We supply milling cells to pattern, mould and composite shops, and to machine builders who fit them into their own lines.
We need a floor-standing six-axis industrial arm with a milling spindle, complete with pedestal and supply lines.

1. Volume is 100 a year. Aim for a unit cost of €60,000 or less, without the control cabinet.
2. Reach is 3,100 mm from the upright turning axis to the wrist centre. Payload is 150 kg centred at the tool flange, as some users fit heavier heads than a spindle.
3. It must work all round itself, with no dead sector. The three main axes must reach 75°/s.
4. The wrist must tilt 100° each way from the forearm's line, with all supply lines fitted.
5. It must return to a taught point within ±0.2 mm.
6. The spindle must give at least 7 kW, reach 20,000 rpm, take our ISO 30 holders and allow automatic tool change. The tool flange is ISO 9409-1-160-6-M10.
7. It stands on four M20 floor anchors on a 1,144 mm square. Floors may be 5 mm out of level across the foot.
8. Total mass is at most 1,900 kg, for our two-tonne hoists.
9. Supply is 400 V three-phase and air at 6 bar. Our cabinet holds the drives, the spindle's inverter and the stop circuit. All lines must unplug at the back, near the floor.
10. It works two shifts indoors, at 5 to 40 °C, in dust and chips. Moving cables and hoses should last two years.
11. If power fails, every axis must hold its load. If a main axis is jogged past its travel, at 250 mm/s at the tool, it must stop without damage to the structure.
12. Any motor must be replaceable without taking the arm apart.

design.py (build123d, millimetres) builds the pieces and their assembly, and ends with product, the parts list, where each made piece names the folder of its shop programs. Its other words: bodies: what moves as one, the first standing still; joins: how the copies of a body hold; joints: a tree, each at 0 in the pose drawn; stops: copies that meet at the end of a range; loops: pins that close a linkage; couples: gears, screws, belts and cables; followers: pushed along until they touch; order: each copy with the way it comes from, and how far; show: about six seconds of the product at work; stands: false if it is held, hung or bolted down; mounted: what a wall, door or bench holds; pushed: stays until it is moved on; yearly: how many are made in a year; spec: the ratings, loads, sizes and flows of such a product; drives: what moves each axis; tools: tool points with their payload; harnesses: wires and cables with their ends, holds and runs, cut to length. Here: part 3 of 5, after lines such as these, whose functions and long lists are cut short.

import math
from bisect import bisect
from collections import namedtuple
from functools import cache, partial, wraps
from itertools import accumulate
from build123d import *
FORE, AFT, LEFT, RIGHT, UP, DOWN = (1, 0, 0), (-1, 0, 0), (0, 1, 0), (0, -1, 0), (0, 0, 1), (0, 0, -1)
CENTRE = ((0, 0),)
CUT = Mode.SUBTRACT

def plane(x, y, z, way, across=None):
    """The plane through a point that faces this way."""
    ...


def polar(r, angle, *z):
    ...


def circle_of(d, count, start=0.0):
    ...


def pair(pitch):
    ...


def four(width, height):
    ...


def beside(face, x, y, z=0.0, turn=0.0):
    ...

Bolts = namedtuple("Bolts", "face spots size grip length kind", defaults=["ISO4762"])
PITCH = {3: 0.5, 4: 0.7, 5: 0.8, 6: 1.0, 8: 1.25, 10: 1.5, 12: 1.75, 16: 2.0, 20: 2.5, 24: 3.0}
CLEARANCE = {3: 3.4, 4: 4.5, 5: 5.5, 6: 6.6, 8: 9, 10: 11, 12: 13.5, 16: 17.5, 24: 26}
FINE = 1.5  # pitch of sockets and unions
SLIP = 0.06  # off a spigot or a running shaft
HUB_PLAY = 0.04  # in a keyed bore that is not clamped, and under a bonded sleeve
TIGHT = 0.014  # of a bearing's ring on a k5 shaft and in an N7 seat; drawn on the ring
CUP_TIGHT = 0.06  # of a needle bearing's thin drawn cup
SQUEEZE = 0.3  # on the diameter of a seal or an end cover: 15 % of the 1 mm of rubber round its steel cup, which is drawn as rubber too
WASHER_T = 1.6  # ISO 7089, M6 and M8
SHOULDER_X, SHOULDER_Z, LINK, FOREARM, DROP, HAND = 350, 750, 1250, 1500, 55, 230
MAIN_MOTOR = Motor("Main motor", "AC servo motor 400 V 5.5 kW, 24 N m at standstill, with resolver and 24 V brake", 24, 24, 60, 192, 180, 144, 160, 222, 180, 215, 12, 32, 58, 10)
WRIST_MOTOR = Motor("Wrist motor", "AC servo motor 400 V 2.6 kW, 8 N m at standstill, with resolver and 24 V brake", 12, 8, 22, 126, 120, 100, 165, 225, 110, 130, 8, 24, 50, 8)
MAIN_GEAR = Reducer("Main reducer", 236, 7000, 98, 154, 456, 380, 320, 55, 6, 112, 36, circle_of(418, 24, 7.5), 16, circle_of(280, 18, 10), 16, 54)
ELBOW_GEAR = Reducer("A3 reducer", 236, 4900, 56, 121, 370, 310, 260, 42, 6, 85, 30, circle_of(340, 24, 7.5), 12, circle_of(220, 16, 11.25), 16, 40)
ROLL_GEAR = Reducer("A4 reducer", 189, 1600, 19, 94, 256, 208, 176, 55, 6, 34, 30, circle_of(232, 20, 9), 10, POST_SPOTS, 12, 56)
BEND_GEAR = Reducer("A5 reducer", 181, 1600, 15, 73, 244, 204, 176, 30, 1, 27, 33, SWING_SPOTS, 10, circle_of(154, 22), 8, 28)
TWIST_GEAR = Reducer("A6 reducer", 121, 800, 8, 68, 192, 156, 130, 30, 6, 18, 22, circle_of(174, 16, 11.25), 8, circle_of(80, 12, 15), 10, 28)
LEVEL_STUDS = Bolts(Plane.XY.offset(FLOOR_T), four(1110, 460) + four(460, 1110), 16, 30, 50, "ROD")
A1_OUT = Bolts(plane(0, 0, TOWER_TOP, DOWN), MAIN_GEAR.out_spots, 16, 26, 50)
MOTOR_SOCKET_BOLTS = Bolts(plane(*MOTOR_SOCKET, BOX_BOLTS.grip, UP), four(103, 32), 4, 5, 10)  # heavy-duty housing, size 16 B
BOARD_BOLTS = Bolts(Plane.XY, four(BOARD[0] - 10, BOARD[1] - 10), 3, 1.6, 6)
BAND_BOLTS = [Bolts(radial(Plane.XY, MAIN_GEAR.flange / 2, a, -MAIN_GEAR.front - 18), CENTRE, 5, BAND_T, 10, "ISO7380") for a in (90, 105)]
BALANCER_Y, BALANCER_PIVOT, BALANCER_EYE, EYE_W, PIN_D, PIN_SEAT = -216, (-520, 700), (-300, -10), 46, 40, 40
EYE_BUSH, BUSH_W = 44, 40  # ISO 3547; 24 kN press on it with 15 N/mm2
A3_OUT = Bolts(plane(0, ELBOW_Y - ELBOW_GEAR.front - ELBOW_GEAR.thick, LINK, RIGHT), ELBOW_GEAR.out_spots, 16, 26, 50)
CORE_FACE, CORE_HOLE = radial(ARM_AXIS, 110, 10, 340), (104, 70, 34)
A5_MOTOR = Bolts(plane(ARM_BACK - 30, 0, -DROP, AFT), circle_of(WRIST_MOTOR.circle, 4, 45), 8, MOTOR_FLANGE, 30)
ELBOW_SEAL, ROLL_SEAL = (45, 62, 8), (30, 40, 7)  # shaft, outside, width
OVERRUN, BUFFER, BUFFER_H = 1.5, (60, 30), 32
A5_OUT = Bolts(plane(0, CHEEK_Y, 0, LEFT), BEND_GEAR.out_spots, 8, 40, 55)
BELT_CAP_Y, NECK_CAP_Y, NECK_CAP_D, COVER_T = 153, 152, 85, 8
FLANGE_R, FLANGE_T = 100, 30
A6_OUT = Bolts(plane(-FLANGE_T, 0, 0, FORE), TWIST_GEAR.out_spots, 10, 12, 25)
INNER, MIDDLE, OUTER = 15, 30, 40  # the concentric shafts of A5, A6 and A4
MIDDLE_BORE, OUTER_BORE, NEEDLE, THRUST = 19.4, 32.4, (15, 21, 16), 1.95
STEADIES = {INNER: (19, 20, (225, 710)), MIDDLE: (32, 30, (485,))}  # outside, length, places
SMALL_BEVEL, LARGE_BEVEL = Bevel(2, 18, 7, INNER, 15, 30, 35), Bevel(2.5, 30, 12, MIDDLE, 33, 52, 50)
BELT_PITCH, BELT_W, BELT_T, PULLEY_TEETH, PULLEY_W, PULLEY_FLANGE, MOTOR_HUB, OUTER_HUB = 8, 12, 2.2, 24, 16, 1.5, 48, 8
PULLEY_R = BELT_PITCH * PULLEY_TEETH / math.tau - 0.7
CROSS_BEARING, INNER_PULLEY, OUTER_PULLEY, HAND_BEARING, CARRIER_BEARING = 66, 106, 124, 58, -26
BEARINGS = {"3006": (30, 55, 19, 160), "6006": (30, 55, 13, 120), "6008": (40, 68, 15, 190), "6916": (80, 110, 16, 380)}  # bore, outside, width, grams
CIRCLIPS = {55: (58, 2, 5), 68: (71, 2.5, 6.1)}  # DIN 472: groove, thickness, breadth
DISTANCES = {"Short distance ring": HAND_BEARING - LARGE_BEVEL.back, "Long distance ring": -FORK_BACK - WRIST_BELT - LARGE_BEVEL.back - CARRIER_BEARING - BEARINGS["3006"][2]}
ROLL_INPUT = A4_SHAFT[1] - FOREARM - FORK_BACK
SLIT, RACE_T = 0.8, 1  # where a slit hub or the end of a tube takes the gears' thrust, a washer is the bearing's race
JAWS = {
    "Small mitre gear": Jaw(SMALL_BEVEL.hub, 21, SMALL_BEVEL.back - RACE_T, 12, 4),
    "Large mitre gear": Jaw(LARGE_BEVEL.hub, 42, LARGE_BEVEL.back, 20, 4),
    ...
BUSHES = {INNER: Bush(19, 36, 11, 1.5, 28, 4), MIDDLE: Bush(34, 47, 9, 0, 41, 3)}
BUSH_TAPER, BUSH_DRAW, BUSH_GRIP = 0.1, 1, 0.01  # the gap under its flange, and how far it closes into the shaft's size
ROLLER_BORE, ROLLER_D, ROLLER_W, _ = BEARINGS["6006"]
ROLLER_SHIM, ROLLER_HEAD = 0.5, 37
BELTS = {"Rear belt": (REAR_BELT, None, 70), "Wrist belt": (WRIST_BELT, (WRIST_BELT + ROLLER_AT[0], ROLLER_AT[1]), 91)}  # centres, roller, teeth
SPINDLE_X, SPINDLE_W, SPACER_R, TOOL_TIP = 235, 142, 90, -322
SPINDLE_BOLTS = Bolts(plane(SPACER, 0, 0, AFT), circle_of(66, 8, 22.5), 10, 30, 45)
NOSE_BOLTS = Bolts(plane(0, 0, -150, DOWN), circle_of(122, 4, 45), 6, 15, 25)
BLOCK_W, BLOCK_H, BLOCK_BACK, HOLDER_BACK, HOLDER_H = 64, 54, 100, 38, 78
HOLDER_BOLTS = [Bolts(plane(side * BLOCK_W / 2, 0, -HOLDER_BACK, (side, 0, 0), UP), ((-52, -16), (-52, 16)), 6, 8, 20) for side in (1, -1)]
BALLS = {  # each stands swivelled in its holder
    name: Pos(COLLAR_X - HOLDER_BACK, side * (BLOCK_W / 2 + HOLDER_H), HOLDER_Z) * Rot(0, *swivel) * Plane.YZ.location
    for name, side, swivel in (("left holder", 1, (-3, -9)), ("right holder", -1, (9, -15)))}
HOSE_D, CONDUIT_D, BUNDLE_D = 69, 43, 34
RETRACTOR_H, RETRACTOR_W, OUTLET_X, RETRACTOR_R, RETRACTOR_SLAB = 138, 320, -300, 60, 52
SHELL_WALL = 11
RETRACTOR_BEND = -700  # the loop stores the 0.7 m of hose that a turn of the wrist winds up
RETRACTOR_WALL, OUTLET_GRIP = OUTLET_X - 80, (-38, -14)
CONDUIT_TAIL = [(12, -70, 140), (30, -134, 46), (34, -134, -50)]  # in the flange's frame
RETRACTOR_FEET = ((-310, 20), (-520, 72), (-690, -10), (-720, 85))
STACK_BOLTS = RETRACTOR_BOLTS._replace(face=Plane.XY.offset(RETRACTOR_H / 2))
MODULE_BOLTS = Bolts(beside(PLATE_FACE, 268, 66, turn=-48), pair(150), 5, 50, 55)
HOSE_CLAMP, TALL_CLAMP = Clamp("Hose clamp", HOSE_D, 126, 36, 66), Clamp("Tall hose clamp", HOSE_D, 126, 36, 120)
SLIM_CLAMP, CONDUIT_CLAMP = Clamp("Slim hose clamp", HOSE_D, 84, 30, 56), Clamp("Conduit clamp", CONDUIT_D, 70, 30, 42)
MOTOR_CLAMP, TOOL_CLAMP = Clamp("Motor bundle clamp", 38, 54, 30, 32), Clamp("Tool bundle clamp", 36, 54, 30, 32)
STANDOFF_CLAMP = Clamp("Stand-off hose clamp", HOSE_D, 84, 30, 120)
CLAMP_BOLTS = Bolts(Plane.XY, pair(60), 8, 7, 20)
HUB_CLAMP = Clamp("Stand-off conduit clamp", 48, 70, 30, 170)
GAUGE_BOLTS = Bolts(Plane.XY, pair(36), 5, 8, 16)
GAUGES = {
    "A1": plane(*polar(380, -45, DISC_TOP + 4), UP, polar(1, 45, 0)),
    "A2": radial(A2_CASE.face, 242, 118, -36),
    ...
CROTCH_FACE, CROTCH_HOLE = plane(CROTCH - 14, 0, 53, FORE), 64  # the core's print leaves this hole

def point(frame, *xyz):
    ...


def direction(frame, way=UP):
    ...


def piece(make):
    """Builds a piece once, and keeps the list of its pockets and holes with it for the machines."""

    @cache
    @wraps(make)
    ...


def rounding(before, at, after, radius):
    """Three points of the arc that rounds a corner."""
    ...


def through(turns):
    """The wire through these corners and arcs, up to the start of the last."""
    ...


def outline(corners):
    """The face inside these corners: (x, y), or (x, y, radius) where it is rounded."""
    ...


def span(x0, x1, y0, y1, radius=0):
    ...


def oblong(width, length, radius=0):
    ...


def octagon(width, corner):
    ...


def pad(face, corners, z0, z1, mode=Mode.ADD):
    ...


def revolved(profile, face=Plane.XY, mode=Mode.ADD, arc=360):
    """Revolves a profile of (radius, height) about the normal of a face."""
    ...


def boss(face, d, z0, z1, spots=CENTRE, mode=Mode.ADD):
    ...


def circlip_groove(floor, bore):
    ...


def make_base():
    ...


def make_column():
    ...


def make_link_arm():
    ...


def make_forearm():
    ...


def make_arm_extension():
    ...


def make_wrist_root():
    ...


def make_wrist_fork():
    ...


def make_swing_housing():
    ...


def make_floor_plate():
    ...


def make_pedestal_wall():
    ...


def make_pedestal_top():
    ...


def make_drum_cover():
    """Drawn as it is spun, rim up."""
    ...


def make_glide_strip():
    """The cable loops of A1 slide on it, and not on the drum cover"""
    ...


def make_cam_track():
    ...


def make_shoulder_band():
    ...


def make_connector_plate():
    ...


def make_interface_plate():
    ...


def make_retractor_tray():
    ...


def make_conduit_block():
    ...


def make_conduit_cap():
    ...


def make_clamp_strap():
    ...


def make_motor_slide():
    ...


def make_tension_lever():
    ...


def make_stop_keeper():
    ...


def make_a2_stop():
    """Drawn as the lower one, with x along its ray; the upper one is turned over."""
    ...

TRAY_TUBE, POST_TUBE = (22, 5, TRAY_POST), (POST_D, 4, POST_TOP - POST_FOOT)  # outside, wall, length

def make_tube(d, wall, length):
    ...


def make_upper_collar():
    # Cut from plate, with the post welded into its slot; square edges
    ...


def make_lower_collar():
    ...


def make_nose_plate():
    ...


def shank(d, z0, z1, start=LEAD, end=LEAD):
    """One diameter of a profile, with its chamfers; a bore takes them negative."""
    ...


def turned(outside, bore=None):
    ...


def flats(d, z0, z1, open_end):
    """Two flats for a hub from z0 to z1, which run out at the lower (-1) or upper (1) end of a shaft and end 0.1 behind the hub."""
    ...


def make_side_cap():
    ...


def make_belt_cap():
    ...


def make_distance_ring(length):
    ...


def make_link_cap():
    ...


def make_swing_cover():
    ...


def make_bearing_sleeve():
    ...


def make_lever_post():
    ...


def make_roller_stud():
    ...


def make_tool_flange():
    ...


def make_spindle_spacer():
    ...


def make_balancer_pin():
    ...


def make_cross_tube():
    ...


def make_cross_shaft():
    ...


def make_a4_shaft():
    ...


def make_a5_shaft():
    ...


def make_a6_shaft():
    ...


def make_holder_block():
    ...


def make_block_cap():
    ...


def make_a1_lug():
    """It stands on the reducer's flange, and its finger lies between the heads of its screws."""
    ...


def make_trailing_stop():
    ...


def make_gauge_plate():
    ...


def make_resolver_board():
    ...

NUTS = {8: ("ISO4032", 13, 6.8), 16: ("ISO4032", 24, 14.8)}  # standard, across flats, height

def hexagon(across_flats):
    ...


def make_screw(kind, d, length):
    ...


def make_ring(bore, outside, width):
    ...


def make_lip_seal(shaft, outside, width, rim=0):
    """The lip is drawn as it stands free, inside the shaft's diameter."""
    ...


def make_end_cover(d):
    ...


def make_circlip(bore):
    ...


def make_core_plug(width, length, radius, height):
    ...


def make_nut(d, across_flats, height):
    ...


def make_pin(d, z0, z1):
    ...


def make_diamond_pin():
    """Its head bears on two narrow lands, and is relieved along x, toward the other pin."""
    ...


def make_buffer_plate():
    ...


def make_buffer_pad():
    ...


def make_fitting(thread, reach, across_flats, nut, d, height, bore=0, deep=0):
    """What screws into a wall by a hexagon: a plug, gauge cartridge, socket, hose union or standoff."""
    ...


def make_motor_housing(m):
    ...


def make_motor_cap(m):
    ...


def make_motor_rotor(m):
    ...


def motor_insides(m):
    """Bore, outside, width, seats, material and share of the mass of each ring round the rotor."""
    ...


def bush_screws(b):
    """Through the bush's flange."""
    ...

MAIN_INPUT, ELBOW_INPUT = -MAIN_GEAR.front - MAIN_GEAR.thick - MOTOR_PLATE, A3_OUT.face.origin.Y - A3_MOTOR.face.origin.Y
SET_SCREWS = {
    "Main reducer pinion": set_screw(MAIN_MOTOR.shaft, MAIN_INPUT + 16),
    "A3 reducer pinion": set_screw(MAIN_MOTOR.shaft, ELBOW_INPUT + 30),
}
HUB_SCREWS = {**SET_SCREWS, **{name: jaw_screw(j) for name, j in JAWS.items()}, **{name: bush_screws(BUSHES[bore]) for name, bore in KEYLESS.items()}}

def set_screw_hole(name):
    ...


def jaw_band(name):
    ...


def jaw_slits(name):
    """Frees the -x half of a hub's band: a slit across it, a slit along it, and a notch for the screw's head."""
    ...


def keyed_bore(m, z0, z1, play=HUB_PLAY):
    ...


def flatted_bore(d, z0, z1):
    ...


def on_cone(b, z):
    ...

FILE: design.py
# ---- Cycloidal reducer: z = 0 is the output face, and the motor lies toward -z

PINS = 40
PLATES, DISCS, DISC_T, WHEELS = ((-0.32, 0), (-0.86, -0.68)), (-0.49, -0.66), 0.15, (-0.99, -0.88)  # in shares of its length
BEARING_SEATS, BEARING_W = (-0.32, -0.85), 0.13


def race(g):
    return round(g.carrier + 0.55 * (g.body - g.carrier))


def pin_d(g):
    return round(g.carrier / 32)


def crank_spots(g):
    return circle_of((g.carrier + g.pinion) / 2, 3)


def carrier_posts(g, z0, z1, play=0.0, mode=Mode.ADD):
    inner, outer = 0.3 * g.carrier - play, 0.43 * g.carrier + play
    for post in (60, 180, 300):
        revolved(span(inner, outer, z0, z1), beside(Plane.XY, 0, 0, turn=post - 25 - play), mode, 50 + 2 * play)


@piece
def make_reducer_case(g):
    back, ring = -g.front - g.thick, (PLATES[1][1] * g.length + 0.1, PLATES[0][0] * g.length - 0.1)
    with BuildPart() as case:
        turned(
            shank(g.body - SLIP, -g.length, back, end=0) + shank(g.flange, back, -g.front) + shank(g.body, -g.front, -g.nose, start=0),
            shank(race(g), -g.length, ring[0], 0, 0) + shank(g.carrier + pin_d(g), *ring, 0, 0) + shank(race(g), ring[1], -g.nose, 0, 0))
        boss(Plane.XY, pin_d(g), *ring, circle_of(g.carrier + pin_d(g), PINS))
        boss(Plane.XY, CLEARANCE[g.case_screw], back, -g.front, g.case_spots, CUT)
        for bolts in CASE_THREADS.get(g, []):
            if g is not MAIN_GEAR:
                pad(bolts.face, oblong(52, 20, 5), -9, 0)
            boss(bolts.face, bolts.size, bolts.grip - bolts.length - 1, 1, bolts.spots, CUT)
    return case.part


CASE_THREADS = {MAIN_GEAR: BAND_BOLTS, BEND_GEAR: [GAUGE_BOLTS._replace(face=GAUGES["A5"])], TWIST_GEAR: [GAUGE_BOLTS._replace(face=GAUGES["A6"])]}


@piece
def make_reducer_carrier(g, bolts_in):
    with BuildPart() as carrier:
        turned(shank(g.carrier - SLIP, PLATES[0][0] * g.length, 0, start=0))
        boss(Plane.XY, g.carrier - SLIP, round(PLATES[1][0] * g.length), PLATES[1][1] * g.length)
        carrier_posts(g, PLATES[1][1] * g.length, PLATES[0][0] * g.length)
        boss(Plane.XY, g.bore, -g.length, 0, mode=CUT)
        if g is ROLL_GEAR:  # seat for the bearing of the shafts that pass through
            revolved(span(24, g.bore / 2, PLATES[0][0] * g.length, CARRIER_BEARING))
            circlip_groove(Plane.XY.offset(CARRIER_BEARING + BEARINGS["3006"][2]), g.bore)
        boss(Plane.XY, 0.1 * g.carrier, -g.length, -0.25 * g.length, crank_spots(g), CUT)
        boss(Plane.XY, g.out_screw if bolts_in else CLEARANCE[g.out_screw], -(bolts_in or g.length), 0, g.out_spots, CUT)
    return carrier.part


@piece
def make_cycloid_disc(g):
    """Drawn centred, with its lobes just clear of the pins"""
    tip, lobes = g.carrier / 2 - 0.3, PINS - 1
    rim = [Edge.make_three_point_arc(*(polar(r, 360 * (k + part) / lobes) for r, part in ((tip - pin_d(g) / 2, 0), (tip, 0.5), (tip - pin_d(g) / 2, 1)))) for k in range(lobes)]
    with BuildPart() as disc:
        extrude(Face(Wire(rim)), DISC_T * g.length, dir=UP)
        carrier_posts(g, -1, g.length, 2, CUT)
        boss(Plane.XY, g.bore + 4, 0, g.length, mode=CUT)
        boss(Plane.XY, 0.16 * g.carrier, 0, g.length, crank_spots(g), CUT)
    return disc.part


@piece
def make_reducer_crank(g):
    with BuildPart() as crank:
        boss(Plane.XY, 0.1 * g.carrier, WHEELS[0] * g.length, -0.25 * g.length)
        boss(Plane.XY, 0.16 * g.carrier, DISCS[1] * g.length, (DISCS[0] + DISC_T) * g.length)
        boss(Plane.XY, (g.carrier - g.pinion) / 2 - 0.6, *(share * g.length for share in WHEELS))
    return crank.part


@piece
def make_reducer_pinion(g):
    """Ordered with the reducer, its shank finished to drawing."""
    head = round(-0.7 * g.length)
    with BuildPart() as pinion:
        if g is MAIN_GEAR:
            turned(shank(g.pinion, MAIN_INPUT + 8, head))
            keyed_bore(MAIN_MOTOR, MAIN_INPUT, MAIN_INPUT + MAIN_MOTOR.shaft_length)
        elif g is ELBOW_GEAR:
            turned(shank(52, ELBOW_INPUT + 8, ELBOW_INPUT + 72, end=2) + shank(ELBOW_SEAL[0], ELBOW_INPUT + 72, -g.length - 1, 0, 2) + shank(g.pinion, -g.length - 1, head, start=0))
            keyed_bore(MAIN_MOTOR, ELBOW_INPUT, ELBOW_INPUT + MAIN_MOTOR.shaft_length)
        elif g is ROLL_GEAR:
            nose = ROLL_INPUT + 1 + ROLL_SEAL[2]
            turned(shank(g.pinion, ROLL_INPUT - 40, ROLL_INPUT + 1) + shank(48, ROLL_INPUT + 1, nose, start=0))
            jaw_band("A4 reducer pinion")
            flatted_bore(OUTER, ROLL_INPUT - 40, ROLL_INPUT + 1)
            jaw_slits("A4 reducer pinion")
            boss(Plane.XY, ROLL_SEAL[1], ROLL_INPUT + 1, nose, mode=CUT)
        elif g is BEND_GEAR:
            end = -A5_OUT.face.origin.Y - OUTER_PULLEY - PULLEY_W
            shoulder = -A5_OUT.face.origin.Y - SMALL_BEVEL.back
            turned(shank(INNER, end, shoulder, end=0) + shank(g.pinion, shoulder, head))
        else:
            apex = FLANGE_T - HAND
            collar = apex + HAND_BEARING + BEARINGS["3006"][2]
            turned(shank(MIDDLE, apex + LARGE_BEVEL.front, collar, end=0) + shank(36, collar, -g.length - 2) + shank(g.pinion, -g.length - 2, head, start=0))
            flats(MIDDLE, apex + LARGE_BEVEL.front, apex + LARGE_BEVEL.back - 1, -1)
        if f"{g.name} pinion" in SET_SCREWS:
            set_screw_hole(f"{g.name} pinion")
    return pinion.part


# ---- Wrist drive parts


@piece
def make_mitre_gear(b):
    """The apex is the origin, and a tooth stands on +x."""
    name = "Small mitre gear" if b is SMALL_BEVEL else "Large mitre gear"
    pitch_r, slant, back = b.module * b.teeth / 2, math.sqrt(0.5), JAWS[name].end
    toe = 1 - b.width * slant / pitch_r

    def heel(height):
        return (pitch_r + height * b.module * slant, pitch_r - height * b.module * slant)

    flank = [(-1.25, 0.56), (-0.6, 0.63), (0, 0.83), (0.6, 1.14), (1.3, 1.6)]  # height and half the gap in modules; the backlash is 0.18 module
    gap = [Vector(heel(h)[0], side * w * b.module, heel(h)[1]) for side in (1, -1) for h, w in flank[::side]]
    with BuildPart() as gear:
        rim = [tuple(toe * v for v in heel(-1.6)), tuple(toe * v for v in heel(1)), heel(1), heel(-2.2)]
        revolved([(0, b.front), (rim[0][0] - 1, b.front), *rim, (b.hub / 2, rim[-1][1]), (b.hub / 2, back), (0, back)])
        space = Solid.make_loft([Wire.make_polygon([p * f for p in gap]) for f in (toe - 0.02, 1.02)], ruled=True)
        with PolarLocations(0, b.teeth, 180 / b.teeth):
            add(space, mode=CUT)
        flatted_bore(b.bore, 0, back)
        if b is LARGE_BEVEL:
            boss(Plane.XY, b.bore + 1, back - 1, back, mode=CUT)
        jaw_slits(name)
    return gear.part


@piece
def make_pulley(bore, flange_at=0):
    """One flange: those of a belt's two pulleys lie on opposite sides, so that the second slides into its loop."""
    name = f"Pulley bore {bore}"
    with BuildPart() as pulley:
        boss(Plane.XY, 2 * PULLEY_R, 0, PULLEY_W)
        boss(Plane.XY, 5.4, 0, PULLEY_W, circle_of(2 * PULLEY_R - 1.6, PULLEY_TEETH), CUT)
        boss(Plane.XY, 66, flange_at, flange_at + PULLEY_FLANGE)
        if bore in BUSHES:
            b, screws = BUSHES[bore], HUB_SCREWS[name]
            revolved([(0, b.land), on_cone(b, b.land), on_cone(b, b.floor), ((b.flange + 1) / 2, b.floor), ((b.flange + 1) / 2, PULLEY_W), (0, PULLEY_W)], mode=CUT)
            boss(Plane.XY, bore + 0.2, 0, PULLEY_W, mode=CUT)
            boss(screws.face, b.screw, screws.grip - screws.length - 2, 0, screws.spots, CUT)
        elif bore == WRIST_MOTOR.shaft:
            boss(Plane.XY, 44, -MOTOR_HUB, 0)
            jaw_band(name)
            keyed_bore(WRIST_MOTOR, -MOTOR_HUB, PULLEY_W, play=0)
            jaw_slits(name)
        else:
            jaw_band(name)
            flatted_bore(bore, -OUTER_HUB, PULLEY_W)
            jaw_slits(name)
    return pulley.part


@piece
def make_cone_bush(bore):
    """Drawn where it sits in its pulley; screws in the two tapped holes press it out again."""
    b, screws = BUSHES[bore], bush_screws(BUSHES[bore])
    tip, under, top = b.land + BUSH_DRAW / 2, b.floor + BUSH_DRAW, b.floor + screws.grip
    with BuildPart() as bush:
        turned([on_cone(b, tip), on_cone(b, under), *shank(b.flange, under, top, 0, 0.3)], shank(bore - BUSH_GRIP, tip, top, -0.3, 0))
        boss(Plane.XY, CLEARANCE[b.screw], under, top, screws.spots, CUT)
        boss(Plane.XY, b.screw, under, top, pair(b.circle), CUT)
        pad(Plane.XY, span(-SLIT / 2, SLIT / 2, 0, b.flange), tip, top, CUT)
    return bush.part


def belt_line(centres, roller, rise):
    """The line that runs this far outside the pulleys' tips; a roller at (x, y) presses the upper span in."""
    r, ends = PULLEY_R + rise, (Vector(centres, 0), Vector(0, 0))

    def arc(centre, radius, start, finish):
        return [centre + Vector(polar(radius, angle)) for angle in (start, (start + finish) / 2, finish)]

    reach = PULLEY_R + BELT_T + ROLLER_D / 2
    front, rear = (math.degrees(math.asin(reach / (Vector(roller) - end).length) - math.atan2(roller[1], abs(roller[0] - end.X))) if roller else 0 for end in ends)
    dip = [arc(Vector(roller), reach - r, front - 90, -rear - 90)] if roller else []
    turns = [arc(ends[0], r, -90, 90 + front), *dip, arc(ends[1], r, 90 - rear, 270)]
    return through(turns + turns[:1])


@piece
def make_belt(centres, roller):
    land = belt_line(centres, roller, 0)
    with BuildPart() as belt:
        with BuildSketch(Plane.XY.offset((PULLEY_W - BELT_W) / 2)):
            add(Face(belt_line(centres, roller, BELT_T), [land]))
            for run in land.edges().filter_by(GeomType.LINE):
                with Locations(Plane(run @ 0.5, x_dir=run % 0.5, z_dir=UP) * Pos(0, 1)):
                    with GridLocations(BELT_PITCH, 0, (round(run.length) - 40) // BELT_PITCH, 1):
                        Rectangle(4, 4)
        extrude(amount=BELT_W)
    return belt.part


@piece
def make_coupling():
    """Clamped on the A5 shaft; the motor's shaft slides in it on its key as the arm warms."""
    jaw, tip = JAWS["Coupling"], A5_MOTOR.face.origin.X + WRIST_MOTOR.shaft_length
    with BuildPart() as coupling:
        turned(shank(jaw.outside, tip - 38, jaw.end))
        keyed_bore(WRIST_MOTOR, tip - 38, tip + 1)
        flatted_bore(INNER, tip, jaw.end)
        jaw_slits("Coupling")
    return coupling.part


# ---- Counterbalance: x runs from the pivot toward the link
# It pulls 17.5 kN with the link upright and 24 kN with it level. In any pose, with the spindle or with 150 kg, it leaves A2 under 5 kN m to hold.

BARREL, PISTON, ROD, ROD_LENGTH, MANIFOLD, VESSEL_OFFSET = 510, 50, 28, 500, (200, 250), 116
VESSELS = Bolts(plane(MANIFOLD[0], 0, 0, AFT, UP), pair(2 * VESSEL_OFFSET), 24, 0, 20)


@piece
def make_balancer_barrel():
    with BuildPart() as barrel:
        boss(Plane.XZ, 104, -EYE_W / 2, EYE_W / 2)
        pad(Plane.XZ, span(0, 70, -34, 34), -EYE_W / 2, EYE_W / 2)
        revolved([(0, 58), (44, 58, 8), (44, BARREL - 40), (48, BARREL - 40), (48, BARREL, 4), (0, BARREL)], Plane.YZ)
        pad(Plane.YZ, oblong(70, 2 * VESSEL_OFFSET + 60, 20), *MANIFOLD)
        boss(Plane.XZ, 52, 35, 62, [(sum(MANIFOLD) / 2, 80)])  # pressure gauge
        boss(Plane.XZ, EYE_BUSH, -EYE_W, EYE_W, mode=CUT)
        boss(Plane.YZ, PISTON, 64, BARREL - 24, mode=CUT)
        boss(Plane.YZ, ROD, 100, BARREL, mode=CUT)
        boss(VESSELS.face, VESSELS.size, -VESSELS.length - 4, 0, VESSELS.spots, CUT)
    return barrel.part


@piece
def make_balancer_rod():
    with BuildPart() as rod:
        boss(Plane.XZ, 84, -EYE_W / 2, EYE_W / 2)
        boss(Plane.YZ, ROD - SLIP, -ROD_LENGTH, 0)
        boss(Plane.YZ, PISTON - SLIP, -ROD_LENGTH, 26 - ROD_LENGTH)
        boss(Plane.XZ, EYE_BUSH, -EYE_W, EYE_W, mode=CUT)
    return rod.part


@piece
def make_accumulator():
    with BuildPart() as vessel:
        revolved([(4, -VESSELS.length), *shank(VESSELS.size, -VESSELS.length, 0, end=0), (20, 0), (20, 18), (66, 18, 44), (66, 176, 50), (14, 176), (14, 190), (0, 190), (0, 168), (58, 168, 44), (58, 26, 38), (4, 26)])
    return vessel.part


# ---- Spindle: z is its axis, and the terminal box faces +x

SPINDLE_BODY, SPINDLE_TOP, SPINDLE_NOSE, TERMINAL_TOP = (-113, 110), 177, -236, 131
SPINDLE_SECTION = octagon(SPINDLE_W, 20)
SPINDLE_PORTS = {"power": (90, -41, 14, 30, 26), "signal": (90, 22, 6, 22, 20)}  # x, y, bore, across, height
TERMINAL_FLOOR = -18


@piece
def make_spindle_housing():
    front = Plane.YZ.offset(SPINDLE_W / 2)
    with BuildPart() as housing:
        pad(Plane.XY, SPINDLE_SECTION, *SPINDLE_BODY)
        boss(Plane.XY, 139, -132, SPINDLE_BODY[0])
        boss(Plane.XY, 9, -132, SPINDLE_BODY[0], circle_of(139, 16, 11.25), CUT)
        boss(Plane.XY, 104, -132, SPINDLE_BODY[1], mode=CUT)
        boss(front, 7, -8, 0, [(-36, -98), (36, -98), (0, -88), (-36, -52)], CUT)
        boss(front, 4, -6, 0, [(-6, -58), (40, -58), (-6, -36), (40, -36)], CUT)
        pad(front, span(14, 26, -120, -88, 5.5), -5, 0, CUT)
        boss(Plane.YZ, SPINDLE_BOLTS.size, -SPINDLE_W / 2, 17 - SPINDLE_W / 2, SPINDLE_BOLTS.spots, CUT)
    return housing.part


@piece
def make_spindle_cylinder():
    with BuildPart() as cylinder:
        pad(Plane.XY, SPINDLE_SECTION, SPINDLE_BODY[1], SPINDLE_TOP)
        boss(Plane.XY, 110, SPINDLE_BODY[1] + 24, SPINDLE_TOP, mode=CUT)
        boss(Plane.XY, 62, SPINDLE_BODY[1], SPINDLE_TOP, mode=CUT)
    return cylinder.part


@piece
def make_spindle_cover():
    with BuildPart() as cover:
        pad(Plane.XY, SPINDLE_SECTION, SPINDLE_TOP, 260)
        revolved([(0, SPINDLE_TOP), (100, SPINDLE_TOP), (100, 238), (50, 256, 120), (0, 256)], mode=Mode.INTERSECT)
        boss(Plane.XY, 124, SPINDLE_TOP, 240, mode=CUT)
        for r in (18, 30, 42):  # fan grille
            for start in (8, 128, 248):
                revolved(span(r, r + 6, 230, 260), beside(Plane.XY, 0, 0, turn=start), CUT, 104)
    return cover.part


@piece
def make_terminal_box():
    front = Plane.YZ.offset(SPINDLE_W / 2)
    with BuildPart() as box:
        pad(front, [(-58, -28, 14), (58, -28, 14), (58, TERMINAL_TOP, 3), (-58, TERMINAL_TOP, 3)], 0, 38)
        fillet(box.faces().sort_by(Axis.X)[-1].edges(), 2.5)
        pad(front, span(-22, 14, 56, 116, 4), 38, 41)
        pad(front, span(-48, 14, -16, 48, 2), 37, 38, CUT)
        for z in (-12, 6):  # tool release buttons
            pad(front, span(24, 42, z, z + 14, 3), 38, 40)
        pad(front, span(-52, 52, TERMINAL_FLOOR, TERMINAL_TOP - 8, 6), 0, 32, CUT)
        boss(Plane.XY, 16, TERMINAL_TOP - 12, TERMINAL_TOP, [SPINDLE_PORTS["power"][:2]], CUT)
    return box.part


@piece
def make_spindle_nose():
    with BuildPart() as nose:
        turned(shank(102, SPINDLE_NOSE, -150, 4, 0) + shank(144, -150, -132, 1, 1), shank(46, SPINDLE_NOSE, -226, 0, 0) + shank(75, -226, -132, 0, 0))
        boss(NOSE_BOLTS.face, NOSE_BOLTS.size, -12, 0, NOSE_BOLTS.spots, CUT)
    return nose.part


TAPER = [(15.88, -256), (8.8, -207.5)]  # ISO 30, 7 in 24


@piece
def make_spindle_shaft():
    with BuildPart() as shaft:
        turned(
            shank(62, TAPER[0][1], SPINDLE_NOSE - 0.5, 2) + shank(45, SPINDLE_NOSE - 0.5, -80, 0, 0) + shank(60, -80, 80) + shank(35, 80, 130, start=0),
            TAPER + [(8.8, -170), (13, -170), (13, 130)])
    return shaft.part


@piece
def make_drawbar():
    """The bar with its stack of disc springs."""
    stack = [(12.9 if k % 2 else 9, -60 + 5 * k) for k in range(33)]
    with BuildPart() as bar:
        turned([(6, -178), (6, -60), *stack, (13, 100), (13, 138)])
    return bar.part


@piece
def make_gripper():
    """Four claws that close round the pull stud."""
    mouth = TAPER[1][1] + 0.5
    with BuildPart() as gripper:
        turned([(7.15, mouth), (7.15, -176), (8.8, -176), (8.8, -175.3)], [(6.4, mouth), (6.4, -176), (6, -176), (6, -175.3)])
        for size in ((20, 1), (1, 20)):
            pad(Plane.XY, oblong(*size), mouth, -180, CUT)
    return gripper.part


@piece
def make_tool_holder():
    with BuildPart() as holder:
        turned([(19, TOOL_TIP), (19.5, -312), (20, -312), (20, -286), (23, -286), (23, -275), (25, -275), (25, -270),
                (22, -268), (22, -265), (25, -263), (25, -258), (TAPER[0][0], -258), *TAPER, (6.5, TAPER[1][1]), (6.5, -184)],
               [(6, TOOL_TIP), (6, -280), (0, -280), (0, -184)])
    return holder.part


@piece
def make_collet_nut():
    with BuildPart() as nut:
        turned(shank(50, -311, -287, 2, 1), shank(40, -311, -287, 0, 0))
        boss(Plane.XY, 6, -311, -299, circle_of(51, 6), CUT)
    return nut.part


# ---- Hose pack parts


@piece
def make_clamp(c):
    axis = plane(0, 0, c.height, FORE)
    with BuildPart() as clamp:
        pad(Plane.XY, oblong(82, 30, 10), 0, CLAMP_BOLTS.grip)
        pad(Plane.XY, oblong(c.width - 8, 28), 0, c.height)
        revolved([(0, -c.width / 2), (c.outside / 2, -c.width / 2, c.outside / 16), (c.outside / 2, c.width / 2, c.outside / 16), (0, c.width / 2)], axis)
        pad(axis, span(-14, 14, 0, c.outside / 2 + 7, 3), 6 - c.width / 2, c.width / 2 - 6)  # catch
        turned_bore = shank(c.bore, -c.width / 2, c.width / 2, -3, -3)
        revolved(turned_bore + [(0, c.width / 2), (0, -c.width / 2)], axis, CUT)
        boss(Plane.XY, CLEARANCE[CLAMP_BOLTS.size], 0, CLAMP_BOLTS.grip, CLAMP_BOLTS.spots, CUT)
    return clamp.part


BALL_D, BALL_W, INSERT_D, INSERT_W = 108, 60, 72, 16


@piece
def make_ball_holder(side):
    """The half with the foot (-1), or the half that is hinged to it (1)."""
    axis = plane(0, 0, HOLDER_H, FORE)
    with BuildPart() as holder:
        pad(Plane.XY, span(-61, 34, -25, 25, 4), 0, 8)
        pad(Plane.XY, span(-26, 28, -24, 24), 0, 30)
        revolved([(0, -32), (58, -32, 3), (60, -24), (70, -24, 5), (70, -2), (67, 0), (70, 2), (70, 22, 6), (61, 24), (60, 34, 5), (0, 34)], axis)
        for way in (1, -1):  # hinge and catch
            pad(axis, span(way * 50, way * 76, -16, 16, 7), -18, 14)
        revolved([(0, -32), (54, -32), (48, -20), (48, 20), (52, 34), (0, 34)], axis, CUT)
        with Locations(axis):
            Sphere(BALL_D / 2 + 0.15, mode=CUT)
        boss(Plane.XY, CLEARANCE[6], 0, 8, HOLDER_BOLTS[0].spots, CUT)
        split(bisect_by=Plane.XY.offset(HOLDER_H), keep=Keep.TOP if side > 0 else Keep.BOTTOM)
    return holder.part


@piece
def make_holder_ball():
    """It grips the conduit's ribs, and swivels and turns in the holder."""
    with BuildPart() as ball:
        Sphere(BALL_D / 2)
        revolved([(HOSE_D / 2 + 5, -BALL_W / 2), (HOSE_D / 2, -18), (HOSE_D / 2, BALL_W / 2 - INSERT_W), (INSERT_D / 2, BALL_W / 2 - INSERT_W),
                  (INSERT_D / 2, BALL_W / 2 - 4), (INSERT_D / 2 + 4, BALL_W / 2), (BALL_D, BALL_W / 2), (BALL_D, -BALL_W / 2)], mode=Mode.INTERSECT)
    return ball.part

@piece
def make_cable_insert():
    """A slit rubber star that takes the pull of the cables."""
    face = Plane.XY.offset(BALL_W / 2 - INSERT_W)
    with BuildPart() as insert:
        revolved([(BUNDLE_D / 2, 0), (INSERT_D / 2 + 0.2, 0), (INSERT_D / 2 + 0.2, INSERT_W - 4), (BUNDLE_D / 2 + 3, INSERT_W - 4), (BUNDLE_D / 2, INSERT_W - 7)], face)
        boss(face, 9, 2, INSERT_W, circle_of(54, 8, 22.5), CUT)
        pad(face, span(0, INSERT_D, -0.5, 0.5), 0, INSERT_W, CUT)
    return insert.part


@piece
def make_conduit_tail():
    """The spare conduit's free end, which hangs from its holder down beside the spacer."""
    ball, r, floor = BALLS["right holder"], HOSE_D / 2, BALL_W / 2 - INSERT_W
    at = [Vector(spot) for spot in (point(ball, 0, 0, floor + 2), point(ball, 0, 0, 78), *CONDUIT_TAIL)]
    path = through([at[:1], *(rounding(*at[k:k + 3], radius) for k, radius in enumerate((40, 80, 110))), at[-1:]])
    steps = 4 * round(path.length / 12)

    def rim(k, radius):
        return Wire.make_circle(radius, Plane(path @ (k / steps), x_dir=(path % (k / steps)).cross(Vector(LEFT)), z_dir=path % (k / steps)))

    with BuildPart() as tail:
        add(Solid.make_loft([rim(k, r - 3 * (k % 4 > 1)) for k in range(steps + 1)], ruled=True))
        add(Solid.make_loft([rim(k, r - 7) for k in range(0, steps + 1, 2)], ruled=True), mode=CUT)
        revolved(span(r - 8, (INSERT_D + CUP_TIGHT) / 2, floor, floor + 10), Plane(ball))
    return tail.part


@piece
def make_wear_ring():
    """Two halves, screwed together round the conduit: the bore squeezes it, and three ribs sit in its corrugations."""
    r = HOSE_D / 2 - 0.5
    ribs = [(r - depth, z + along) for z in (8, 0, -8) for depth, along in ((0, 1.5), (2, 1), (2, -1), (0, -1.5))]
    with BuildPart() as ring:
        revolved([(r, -19), (46, -19, 9), (46, 19, 9), (r, 19), *ribs])
        for way in (1, -1):
            pad(Plane.XY, span(way * 44.5, way * 50, -0.5, 0.5), -19, 19, CUT)  # seam
        boss(Plane.XZ, 8, 6, 40, pair(80), CUT)
        boss(Plane.XZ, 7, 6, 10, pair(80))  # screw heads
    return ring.part


def retractor_body(wall, mode):
    """The hose's way, a U from the mouth to the outlet, and the flat room that its loop draws into."""
    r, slab, front = RETRACTOR_R - wall, RETRACTOR_SLAB - wall, RETRACTOR_WALL - wall
    with BuildSketch(Plane.YZ.offset(RETRACTOR_BEND)) as half:
        with Locations((RETRACTOR_W, 0)):
            Circle(r)
        add(outline(span(RETRACTOR_W / 2, RETRACTOR_W, -slab, slab)))
    with BuildPart() as way:
        revolve(half.sketch, Axis((RETRACTOR_BEND, RETRACTOR_W / 2, 0), UP), 180)
        boss(Plane.YZ, 2 * r, RETRACTOR_BEND, -70 - wall)
        boss(Plane.YZ, 2 * r, RETRACTOR_BEND, OUTLET_X - 60 - wall, [(RETRACTOR_W, 0)])
        pad(Plane.XY, [(RETRACTOR_BEND, 0), (-130, 0), (-130, r - 24), (front, r + 6, 90 + wall), (front, RETRACTOR_W), (RETRACTOR_BEND, RETRACTOR_W)], -slab, slab)
    add(way.part, mode=mode)


RETRACTOR_LATCHES = [plane(-66, 70, 0, LEFT, UP), plane(OUTLET_X - 34, RETRACTOR_W + 62, 0, LEFT, UP), plane(RETRACTOR_WALL + 3, 230, 0, FORE, UP), plane(-66, -70, 0, RIGHT, UP)]


@piece
def make_retractor_shell(side):
    outlet = plane(OUTLET_X, RETRACTOR_W, 0, FORE)
    with BuildPart() as shell:
        retractor_body(0, Mode.ADD)
        revolved([(0, -98), (58, -98), (67, -86), (67, -22), (63, -20), (63, -12), (68, -10), (68, 0, 3), (0, 0)], Plane.YZ)
        revolved([(0, -66), (60, -66), (60, -12), (55, -10), (55, 0, 3), (0, 0)], outlet)
        for latch in RETRACTOR_LATCHES:
            pad(latch, oblong(76, 30), -14 if latch.z_dir.Y else -4, 0)
        boss(Plane.XY, 32, -RETRACTOR_H / 2, RETRACTOR_H / 2, RETRACTOR_FEET)
        retractor_body(SHELL_WALL, CUT)
        revolved([(0, -100), (44, -100), (44, -46, 190), (63, 0), (0, 0)], Plane.YZ, CUT)  # the trumpet limits the hose's bend
        revolved([(0, -74), (48, -74), *((HOSE_D / 2, x) for x in OUTLET_GRIP), (46, -12), (46, 0), (0, 0)], outlet, CUT)
        boss(STACK_BOLTS.face, STACK_BOLTS.size, STACK_BOLTS.grip - STACK_BOLTS.length - 1, 0, RETRACTOR_FEET, CUT)  # threaded inserts
        for d, floor in ((CLEARANCE[STACK_BOLTS.size], 0), (20, STACK_BOLTS.grip)):
            boss(Plane.XY, d, floor - RETRACTOR_H / 2, 0, STACK_BOLTS.spots, CUT)
        split(bisect_by=Plane.XY, keep=Keep.TOP if side > 0 else Keep.BOTTOM)
    return shell.part


@piece
def make_latch():
    with BuildPart() as latch:
        pad(Plane.XY, oblong(70, 18, 2), 0, 3)
        pad(Plane.XZ, [(-33, 3), (6, 3), (6, 11, 3), (-20, 11), (-33, 7)], -10, 10)
        for y in (-8, 6):
            pad(Plane.XY, span(0, 30, y, y + 2), 3, 7)
        pad(Plane.XY, span(26, 33, -8, 8), 3, 9)
    return latch.part


MODULE_PORTS = [(x, 6) for x in (-48, -24, 0, 24, 48)]


@piece
def make_bus_module():
    with BuildPart() as module:
        pad(Plane.XY, oblong(180, 66, 4), 0, MODULE_BOLTS.grip)
        for x in range(-84, 84, 21):  # valve slices
            pad(Plane.XY, span(x, x + 19, 24, 44), 4, MODULE_BOLTS.grip + 4)
        pad(Plane.XY, span(10, 86, -46, -20, 2), 14, MODULE_BOLTS.grip + 6)
        boss(Plane.XY, 12, MODULE_BOLTS.grip - 9, MODULE_BOLTS.grip, MODULE_PORTS, CUT)
        boss(Plane.XY, 8, MODULE_BOLTS.grip - 9, MODULE_BOLTS.grip, MODULE_PORTS)
        boss(Plane.XY, CLEARANCE[5], 0, MODULE_BOLTS.grip, MODULE_BOLTS.spots, CUT)
    return module.part


@piece
def make_power_socket():
    with BuildPart() as socket:
        boss(Plane.XY, 20, -16, 0)
        pad(Plane.XY, oblong(26, 26, 3), 0, 28)
        pad(Plane.XY, oblong(21, 21, 2), 14, 28, CUT)
        boss(Plane.XY, 4, 14, 24, four(10, 10))
    return socket.part


@piece
def make_air_plug():
    """The balls of the quick coupling lock in its groove."""
    with BuildPart() as plug:
        boss(Plane.XY, 16, -16, 0)
        pad(Plane.XY, hexagon(22), 0, 8)
        turned(shank(12, 0, 20, 0, 0) + shank(9.5, 20, 25, 0, 0) + shank(12, 25, 28, 0, 0) + shank(10, 28, 36, 0))
        boss(Plane.XY, 7, -16, 36, mode=CUT)
    return plug.part


@piece
def make_motor_socket():
    with BuildPart() as socket:
        pad(Plane.XY, oblong(113, 45, 4), 0, MOTOR_SOCKET_BOLTS.grip)
        pad(Plane.XY, oblong(93, 43, 5), 0, 28)
        pad(Plane.XY, oblong(78, 34, 3), -14, 0)
        pad(Plane.XY, oblong(85, 35, 3), 16, 28, CUT)
        boss(Plane.XY, 2.5, 16, 26, [(8 * i - 28, 6 * j - 12) for i in range(8) for j in range(5)])
        boss(Plane.XY, CLEARANCE[4], 0, 5, MOTOR_SOCKET_BOLTS.spots, CUT)
    return socket.part


# ================================================================ Parts list

ORANGE, BLACK, GREY, NYLON = "#f07f1e paint", "#17171a paint", "#4d585c plastic", "black plastic"
PIECES, SHAPES, PLACES, BODIES, JOINS = {}, {}, {}, {"base": []}, []


def made(name, make, material, finish, **facts):
    SHAPES[name], PIECES[name] = make, {"folder": name.lower().replace(" ", "_"), "material": material, "finish": finish, **facts}


def bought(name, make, sold_as, material=None, finish=None, **facts):
    SHAPES[name], PIECES[name] = make, {"bought": sold_as, **{k: v for k, v in {"material": material, "finish": finish, **facts}.items() if v}}


def threads(*sets):
    """The tapped holes for these sets of bolts."""
    return [
        {"male": False, "d": b.size, "pitch": PITCH[b.size], "from": list(beside(b.face, x, y).origin), "to": list(beside(b.face, x, y, b.grip - b.length - 1).origin)}
        for b in sets for x, y in b.spots]


def stud_end(d, pitch, reach):
    return {"male": True, "d": d, "pitch": pitch, "from": [0, 0, 0], "to": [0, 0, -reach]}


def screwed_in(name, sold_as, material, pitch, *sizes, tapped_too=()):
    bought(name, partial(make_fitting, *sizes), sold_as, material, "nickel", threads=[stud_end(sizes[0], pitch, sizes[1]), *tapped_too])


made("Floor plate", make_floor_plate, "mild steel S235", BLACK, threads=threads(LEVEL_STUDS))
made("Pedestal wall", make_pedestal_wall, "mild steel S235", BLACK)
made("Pedestal top", make_pedestal_top, "mild steel S235", BLACK)
made("Base", make_base, "ductile iron", ORANGE)
made("Drum cover", make_drum_cover, "steel DC01", BLACK)
made("Connector plate", make_connector_plate, "mild steel S235", BLACK)
made("Resolver board", make_resolver_board, "FR4", "green plastic")
made("Column", make_column, "ductile iron", ORANGE)
made("Cam track", make_cam_track, "aluminium 6063-T6", "aluminium")
made("Shoulder band", make_shoulder_band, "steel DC01", "#303034 paint")
made("Balancer pin", make_balancer_pin, "alloy steel 42CrMo4", "blackened steel")
made("Link arm", make_link_arm, "ductile iron", ORANGE)
made("Link cap", make_link_cap, "steel DC01", BLACK)
made("Forearm", make_forearm, "aluminium A356", ORANGE)
made("Arm extension", make_arm_extension, "aluminium A356", ORANGE)
made("Wrist root", make_wrist_root, "aluminium A356", ORANGE)
made("Wrist fork", make_wrist_fork, "aluminium A356", ORANGE)
made("Swing housing", make_swing_housing, "ductile iron", ORANGE)
made("Swing cover", make_swing_cover, "aluminium 6061-T6", ORANGE)
made("Bearing sleeve", make_bearing_sleeve, "steel C45", "steel")
made("Side cap", make_side_cap, "steel C45", ORANGE)
made("Belt cap", make_belt_cap, "aluminium 6061-T6", BLACK)
for name, length in DISTANCES.items():
    made(name, partial(make_distance_ring, length), "steel C45", "steel")
made("A4 shaft", make_a4_shaft, "hardened shaft steel", "steel")
made("A5 shaft", make_a5_shaft, "hardened shaft steel", "steel")
made("A6 shaft", make_a6_shaft, "hardened shaft steel", "steel")
made("Cross tube", make_cross_tube, "alloy steel 42CrMo4", "steel")
made("Cross shaft", make_cross_shaft, "hardened shaft steel", "steel")
made("Tool flange", make_tool_flange, "alloy steel 42CrMo4", "blackened steel")
made("Gauge plate", make_gauge_plate, "stainless steel 304", "stainless steel")
made("Spindle spacer", make_spindle_spacer, "aluminium 6061-T6", "aluminium")
made("Nose plate", make_nose_plate, "aluminium 6061-T6", "aluminium")
made("Upper collar", make_upper_collar, "stainless steel 304", "stainless steel")
made("Lower collar", make_lower_collar, "stainless steel 304", "stainless steel")
made("Hose post", partial(make_tube, *POST_TUBE), "stainless steel 304", "stainless steel")
made("Holder block", make_holder_block, "aluminium 6061-T6", "aluminium")
made("Block cap", make_block_cap, "aluminium 6061-T6", "aluminium")
made("Tray post", partial(make_tube, *TRAY_TUBE), "mild steel S235", BLACK)
made("Retractor tray", make_retractor_tray, "mild steel S235", BLACK)
made("Interface plate", make_interface_plate, "mild steel S235", BLACK)
made("Conduit block", make_conduit_block, "mild steel S235", BLACK)
made("Conduit cap", make_conduit_cap, "mild steel S235", BLACK)
made("Clamp strap", make_clamp_strap, "mild steel S235", BLACK)
made("Motor slide", make_motor_slide, "mild steel S235", BLACK)
made("Tension lever", make_tension_lever, "mild steel S235", "steel")
made("Lever post", make_lever_post, "steel C45", "steel")
made("Roller stud", make_roller_stud, "steel C45", "steel")
made("A1 lug", make_a1_lug, "alloy steel 42CrMo4", "blackened steel")
made("Trailing stop", make_trailing_stop, "steel C45", "blackened steel")
made("Stop keeper", make_stop_keeper, "structural steel S355", "blackened steel")
made("A2 stop", make_a2_stop, "structural steel S355", BLACK)

for m in (MAIN_MOTOR, WRIST_MOTOR):
    bought(f"{m.name} housing", partial(make_motor_housing, m), m.sold_as, "aluminium", BLACK, grams=170 * m.kg)
    bought(f"{m.name} end cap", partial(make_motor_cap, m), m.sold_as, "aluminium", BLACK, grams=40 * m.kg)
    bought(f"{m.name} rotor", partial(make_motor_rotor, m), m.sold_as, "steel", "steel", grams=260 * m.kg)
    for inside, (*sizes, _, material, share) in motor_insides(m).items():
        bought(f"{m.name} {inside}", partial(make_ring, *sizes), m.sold_as, material, material, grams=round(1000 * share * m.kg))

for g, out in ((MAIN_GEAR, A1_OUT), (ELBOW_GEAR, A3_OUT), (ROLL_GEAR, None), (BEND_GEAR, A5_OUT), (TWIST_GEAR, A6_OUT)):
    sold_as = f"cycloidal reducer {g.ratio} to 1, {g.torque} N m, with main bearings and input pinion"
    bought(f"{g.name} case", partial(make_reducer_case, g), sold_as, "steel", ORANGE, grams=330 * g.kg, threads=threads(*CASE_THREADS.get(g, [])))
    bought(f"{g.name} carrier", partial(make_reducer_carrier, g, out and out.length - out.grip + 1), sold_as, "steel", "steel", grams=360 * g.kg, threads=out and threads(out._replace(face=Plane.XY)))
    bought(f"{g.name} cycloid disc", partial(make_cycloid_disc, g), sold_as, "bearing steel", "ground steel", grams=75 * g.kg)
    bought(f"{g.name} crank", partial(make_reducer_crank, g), sold_as, "steel", "blackened steel", grams=28 * g.kg)
    bought(f"{g.name} bearing", partial(make_ring, g.carrier, race(g), BEARING_W * g.length), sold_as, "bearing steel", "ground steel", grams=28 * g.kg)
    bought(f"{g.name} seal", partial(make_lip_seal, g.carrier, race(g), 0.08 * g.length), sold_as, "rubber FKM", "black rubber", grams=2 * g.kg)
    bought(f"{g.name} pinion", partial(make_reducer_pinion, g), sold_as, "hardened steel", "ground steel")

for number, (bore, outside, width, grams) in BEARINGS.items():
    sold_as, track = f"ball bearing {number}-2RS, {bore} x {outside} x {width}", bore + (outside - bore) / 3
    bought(f"Bearing {number} inner ring", partial(make_ring, bore - TIGHT, track, width), sold_as, "bearing steel", "ground steel", grams=0.3 * grams)
    bought(f"Bearing {number} outer ring", partial(make_ring, track + SLIP, outside + TIGHT, width), sold_as, "bearing steel", "ground steel", grams=0.7 * grams)
    if number == "6008":  # the inner ring of the middle bearing, through which the A4 shaft slides
        bought(f"Bearing {number} sliding ring", partial(make_ring, bore + TIGHT, track, width), sold_as, "bearing steel", "ground steel", grams=0.3 * grams)
bought("Needle bearing", partial(make_ring, NEEDLE[0] + SLIP, NEEDLE[1] + CUP_TIGHT, NEEDLE[2]), "needle bearing HK1516-2RS", "bearing steel", "ground steel", grams=15)
bought("Thrust bearing", partial(make_ring, INNER + 0.1, 28, THRUST), "needle thrust bearing AXK1528", "bearing steel", "ground steel")
bought("Thrust washer", partial(make_ring, INNER + 0.1, 28, RACE_T), "thrust washer AS1528", "bearing steel", "ground steel")
bought("Roller shim", partial(make_ring, ROLLER_BORE + 0.1, ROLLER_HEAD, ROLLER_SHIM), f"shim ring {ROLLER_BORE} x {ROLLER_HEAD} x {ROLLER_SHIM}", "steel", "steel")
for bore, (outside, length, _) in STEADIES.items():
    bought(f"Steady sleeve {bore}", partial(make_ring, bore + HUB_PLAY, outside, length), f"plain bush {bore} x {outside} x {length}, oiled bronze", "phosphor bronze", "bronze")
for bore, (groove, thick, _) in CIRCLIPS.items():
    bought(f"Circlip {bore}", partial(make_circlip, bore), f"bore circlip DIN 472 {bore} x {thick}, groove {groove} x {thick + 0.15}", "spring steel", "blackened steel", flexible=True)
for d in (MAIN_GEAR.bore, ELBOW_GEAR.bore, TWIST_GEAR.bore, NECK_CAP_D):
    bought(f"End cover {d}", partial(make_end_cover, d), f"sealing end cover {d} x {COVER_T}, rubber on steel", "rubber NBR", "black rubber")
for sizes in (ELBOW_SEAL, ROLL_SEAL):
    bought(f"Shaft seal {sizes[0]}", partial(make_lip_seal, *sizes, SQUEEZE), "rotary shaft seal {} x {} x {}, type A, FKM".format(*sizes), "rubber FKM", "black rubber")
for name, b in (("Small mitre gear", SMALL_BEVEL), ("Large mitre gear", LARGE_BEVEL)):
    bought(name, partial(make_mitre_gear, b), f"mitre gear, hardened, module {b.module}, {b.teeth} teeth, clamping hub, bore {b.bore}", "hardened steel", "blackened steel")
PULLEY = f"timing pulley 8M, {PULLEY_TEETH} teeth, {BELT_W} mm belt, one flange"
for bore in (WRIST_MOTOR.shaft, OUTER):
    bought(f"Pulley bore {bore}", partial(make_pulley, bore), f"{PULLEY}, clamping hub, bore {bore}", "steel", "steel")
for bore in BUSHES:
    bought(f"Pulley bore {bore}", partial(make_pulley, bore), f"{PULLEY} away from the bush, keyless, bore {bore}", "steel", "steel")
    bought(f"Pulley bore {bore} reversed", partial(make_pulley, bore, PULLEY_W - PULLEY_FLANGE), f"{PULLEY} beside the bush, keyless, bore {bore}", "steel", "steel")
    bought(f"Cone bush {bore}", partial(make_cone_bush, bore), f"slit taper clamping bush of a keyless pulley, bore {bore}", "steel", "blackened steel")
for name, (centres, roller, teeth) in BELTS.items():
    bought(name, partial(make_belt, centres, roller), f"timing belt 8M, polyurethane with carbon cords, {BELT_W} wide, endless, {BELT_PITCH * teeth} long", "rubber", "black rubber", flexible=True)
bought("Coupling", make_coupling, "shaft coupling, 24 keyed to 15 clamped", "steel", "blackened steel")
for name, screw in HUB_SCREWS.items():
    PIECES[name]["threads"] = threads(screw)

BALANCER = "hydropneumatic counterbalance cylinder 50 x 28 x 396, two accumulators with 1 litre of gas each at 130 bar"
bought("Balancer barrel", make_balancer_barrel, BALANCER, "steel", BLACK, grams=20000, threads=threads(VESSELS))
bought("Balancer rod", make_balancer_rod, BALANCER, "steel", "chrome", grams=4100)
bought("Eye bush", partial(make_ring, PIN_D, EYE_BUSH + CUP_TIGHT, BUSH_W), f"wrapped plain bush with PTFE lining {PIN_D} x {EYE_BUSH} x {BUSH_W}", "bronze", "bronze")
bought("Accumulator", make_accumulator, BALANCER, "steel", BLACK, grams=5000, threads=[stud_end(VESSELS.size, PITCH[VESSELS.size], VESSELS.length)])

SPINDLE = "electrospindle motor 380 V 8 kW 24000 rpm, ISO 30 tool clamp, fan cooled"
bought("Spindle housing", make_spindle_housing, SPINDLE, "aluminium", "#c9c7c0 paint", grams=6500, threads=threads(SPINDLE_BOLTS._replace(face=plane(-SPINDLE_W / 2, 0, 0, AFT))))
bought("Spindle cylinder", make_spindle_cylinder, SPINDLE, "aluminium", "#6c6a60 paint", grams=2200)
bought("Spindle cover", make_spindle_cover, SPINDLE, "aluminium", "#30363d paint", grams=1200)
bought("Spindle terminal box", make_terminal_box, SPINDLE, "aluminium", BLACK, grams=700)
bought("Spindle nose", make_spindle_nose, SPINDLE, "steel", "blackened steel", grams=4000, threads=threads(NOSE_BOLTS))
bought("Spindle stator", partial(make_ring, 62, 104, 190), SPINDLE, "copper", "copper", grams=7500)
bought("Spindle front bearing", partial(make_ring, 45 + SLIP, 75, 16), SPINDLE, "bearing steel", "ground steel", grams=240)
bought("Spindle rear bearing", partial(make_ring, 35 + SLIP, 62, 14), SPINDLE, "bearing steel", "ground steel", grams=150)
bought("Spindle release piston", partial(make_pin, 110, 142, 162), SPINDLE, "aluminium", "aluminium", grams=500)
bought("Spindle shaft", make_spindle_shaft, SPINDLE, "hardened steel", "ground steel", grams=4300)
bought("Spindle drawbar", make_drawbar, SPINDLE, "steel", "blackened steel", grams=700)
bought("Spindle gripper", make_gripper, SPINDLE, "spring steel", "steel", flexible=True)
for name, (_, _, bore, across, height) in SPINDLE_PORTS.items():
    bought(f"Spindle {name} gland", partial(make_nut, bore, across, height), SPINDLE, "brass", "nickel", grams=60)
HOLDER = "collet chuck ISO 30 ER32 with nut and pull stud"
bought("Tool holder", make_tool_holder, HOLDER, "hardened steel", "ground steel")
bought("Collet nut", make_collet_nut, HOLDER, "hardened steel", "blackened steel")

for c in (HOSE_CLAMP, TALL_CLAMP, SLIM_CLAMP, CONDUIT_CLAMP, MOTOR_CLAMP, TOOL_CLAMP, STANDOFF_CLAMP, HUB_CLAMP):
    bought(c.name, partial(make_clamp, c), f"hinged conduit clamp {c.bore} x {c.outside}, {c.height} high", "PA6", NYLON)
BALL_UNIT = f"hinged ball holder for conduit {HOSE_D}, with ball"
bought("Ball holder", partial(make_ball_holder, -1), BALL_UNIT, "PA6", NYLON)
bought("Ball holder lid", partial(make_ball_holder, 1), BALL_UNIT, "PA6", NYLON)
bought("Holder ball", make_holder_ball, BALL_UNIT, "PA6", "#2c2e31 plastic")
bought("Cable insert", make_cable_insert, f"cable star {INSERT_D} for conduit {HOSE_D}", "rubber NBR", "black rubber")
bought("Conduit tail", make_conduit_tail, f"corrugated conduit {HOSE_D}, 400 long, with a cuff", "PA12", "purple plastic", grams=190)
bought("Wear ring", make_wear_ring, f"two-part screwed protector ring for conduit {HOSE_D}", "polyurethane rubber", "black rubber")
RETRACTOR_UNIT = f"hose retractor for conduit {HOSE_D}, with return spring"
bought("Retractor upper shell", partial(make_retractor_shell, 1), RETRACTOR_UNIT, "PA6", GREY, grams=2300, threads=threads(STACK_BOLTS))
bought("Retractor lower shell", partial(make_retractor_shell, -1), RETRACTOR_UNIT, "PA6", GREY, grams=2300)
bought("Retractor latch", make_latch, RETRACTOR_UNIT, "stainless steel", "stainless steel", grams=35)
bought("Retractor spring", partial(make_ring, 88, 97, 200), RETRACTOR_UNIT, "spring steel", "steel", grams=450)
bought("Bus module", make_bus_module, "field bus module 24 V with eight valves, IP65", "aluminium", "#a9a695 paint", grams=1300)
bought("Motor socket", make_motor_socket, "heavy-duty bulkhead socket, size 16 B, 40 pins 16 A 500 V", "aluminium", "grey paint", grams=260)
bought("Power socket", make_power_socket, "heavy-duty screw-in socket, size 3 A, M20 x 1.5, 3 pins and earth, 40 A 400 V", "zinc", "grey paint", threads=[stud_end(20, FINE, 16)])
bought("Air plug", make_air_plug, "self-venting quick coupling: plug on a bulkhead hose union 14 mm, M16 x 1.5, with the coupling packed loose", "brass", "nickel", threads=[stud_end(16, FINE, 16)])
screwed_in("Round socket", "M23 bulkhead socket, M20 x 1.5", "brass", FINE, 20, 16, 27, 5, 23, 26, 19, 14)
screwed_in("Bus socket", "M12 bulkhead socket, M16 x 1.5", "brass", FINE, 16, 14, 19, 4, 12, 16, 9, 9)
screwed_in("Hose union", "bulkhead hose union 14 mm, M16 x 1.5", "brass", FINE, 16, 16, 22, 8, 18, 22, 8, 38)
screwed_in("Blind union", "blind bulkhead hose union 14 mm, M16 x 1.5", "brass", FINE, 16, 16, 22, 8, 18, 22, 8, 20)
screwed_in("Gauge cartridge", "zero gauge cartridge M10 with cap", "stainless steel", PITCH[10], 10, 8, 19, 5, 17, 14)
screwed_in("Oil plug", "magnetic oil plug M12 with sealing ring", "steel", PITCH[12], 12, 10, 17, 6, 19, 2)
screwed_in("Standoff", "hexagon standoff M3 x 12, male and female", "brass", PITCH[3], 3, 5, 5.5, 12, 5, 12, 3, 8, tapped_too=threads(BOARD_BOLTS._replace(face=Plane.XY.offset(12), spots=CENTRE)))
bought("Glide strip", make_glide_strip, "self-adhesive glide strip 130 x 5", "polyethylene", NYLON)
bought("Core plug", partial(make_core_plug, *CORE_HOLE, 15.5), "oval blanking plug 104 x 70", "rubber NBR", "black rubber")
bought("Fork plug", partial(make_core_plug, CROTCH_HOLE, CROTCH_HOLE, CROTCH_HOLE / 2, 13), f"round blanking plug {CROTCH_HOLE}", "rubber NBR", "black rubber")
for d, sizes in {6: (6.4, 12, WASHER_T), 8: (8.4, 16, WASHER_T), 24: (25, 44, 4)}.items():
    bought(f"Washer M{d}", partial(make_ring, *sizes), f"ISO7089 M{d}")
for d, (standard, *sizes) in NUTS.items():
    bought(f"Nut M{d}", partial(make_nut, d, *sizes), f"{standard} M{d}")
BUFFER_UNIT = "stop buffer {} x {} x {}, polyurethane 90 Shore A bonded to a steel plate".format(*BUFFER, BUFFER_H)
bought("Buffer plate", make_buffer_plate, BUFFER_UNIT, "steel", "blackened steel")
bought("Buffer pad", make_buffer_pad, BUFFER_UNIT, "rubber PU", "black rubber")
bought("Base pin", partial(make_pin, 20, 0, 50), "ISO2338 20x50")
bought("Diamond pin", make_diamond_pin, "diamond locating pin, hardened and ground, shank 20 s6, head 19.9, 50 long", "hardened steel", "ground steel")
bought("Flange pin", partial(make_pin, 10, 0, 20), "ISO2338 10x20")


# ================================================================ Assembly, in its order
# Screws are of grade 12.9 at the reducers and 10.9 elsewhere, set in a thread locker that also seals.
# The faces of reducers, motors, swing cover and side cap close on flange sealant, and the fork plug is set in it


def fit(name, body, *places):
    """Places copies of a piece on a body, and gives their names."""
    own = PLACES.setdefault(name, [])
    names = [f"{name}-{len(own) + k + 1}" for k in range(len(places))]
    own.extend(places)
    BODIES.setdefault(body, []).extend(names)
    return names


def put(names, frame, way=UP, travel=120):
    return {"put": names, "from": direction(frame, way), "travel": travel}


def group(name, steps, frame, way=UP, travel=200):
    return [{"group": name, "steps": steps}, put([f"@{name}"], frame, way, travel)]


def join(kind, names, other):
    JOINS.extend([name, other[0], kind] for name in names)
    return names


def screws(body, frame, *sets, finish=None, travel=None):
    steps = []
    for b in sets:
        style = {"ISO4762": "Screw", "ISO4017": "Bolt", "ISO7380": "Button screw", "ISO10642": "Countersunk screw", "ISO4026": "Set screw"}[b.kind]
        name = f"{style} M{b.size}x{b.length}" + (" painted" if finish else "")
        bought(name, partial(make_screw, b.kind, b.size, b.length), f"{b.kind} M{b.size}x{b.length}", finish=finish)
        face = frame * b.face.location
        steps.append(put(fit(name, body, *(face * Pos(x, y, b.grip) for x, y in b.spots)), face, travel=travel or b.length + 5))
    return steps


def on_washers(body, frame, b):
    face = frame * b.face.location
    return [put(fit(f"Washer M{b.size}", body, *(face * Pos(x, y, b.grip - WASHER_T) for x, y in b.spots)), face, travel=b.length), *screws(body, frame, b)]


def from_the_side(names, frame, b):
    """Each comes in from outside its circle, and then drops into its hole."""
    return [{"put": [name], "path": [[(b.length + 2) * v for v in direction(frame)], [300 * v for v in direction(frame, (x, y, 0))]]} for name, (x, y) in zip(names, b.spots)]


def studs(body, frame, b, nut_seat):
    stud, nut, face = f"Stud M{b.size}x{b.length}", f"Nut M{b.size}", frame * b.face.location
    bought(stud, partial(make_pin, b.size, -b.length, 0), f"ROD M{b.size}x{b.length}")
    return [put(fit(name, body, *(face * Pos(x, y, z) for x, y in b.spots)), face, travel=b.length + 100) for name, z in ((stud, b.grip), (nut, nut_seat))]


def motor(m, at, body, rotor):
    """The copies of one motor, its rotor first and its housing second."""
    names = fit(f"{m.name} rotor", rotor, at) + fit(f"{m.name} housing", body, at) + fit(f"{m.name} end cap", body, at)
    for inside, (*_, seats, _, _) in motor_insides(m).items():
        names += fit(f"{m.name} {inside}", body, *(at * Pos(0, 0, z) for z in seats))
    return names

def reducer(g, at, output, case, carrier):
    """The copies of one reducer without its pinion, the carrier first."""
    return (
        fit(f"{g.name} carrier", carrier, output)
        + fit(f"{g.name} case", case, at)
        + fit(f"{g.name} cycloid disc", carrier, *(output * Pos(0, 0, z * g.length) for z in DISCS))
        + fit(f"{g.name} crank", carrier, *(output * Pos(x, y) for x, y in crank_spots(g)))
        + fit(f"{g.name} bearing", case, *(at * Pos(0, 0, z * g.length) for z in BEARING_SEATS))
        + fit(f"{g.name} seal", case, at * Pos(0, 0, -g.nose - 0.08 * g.length)))
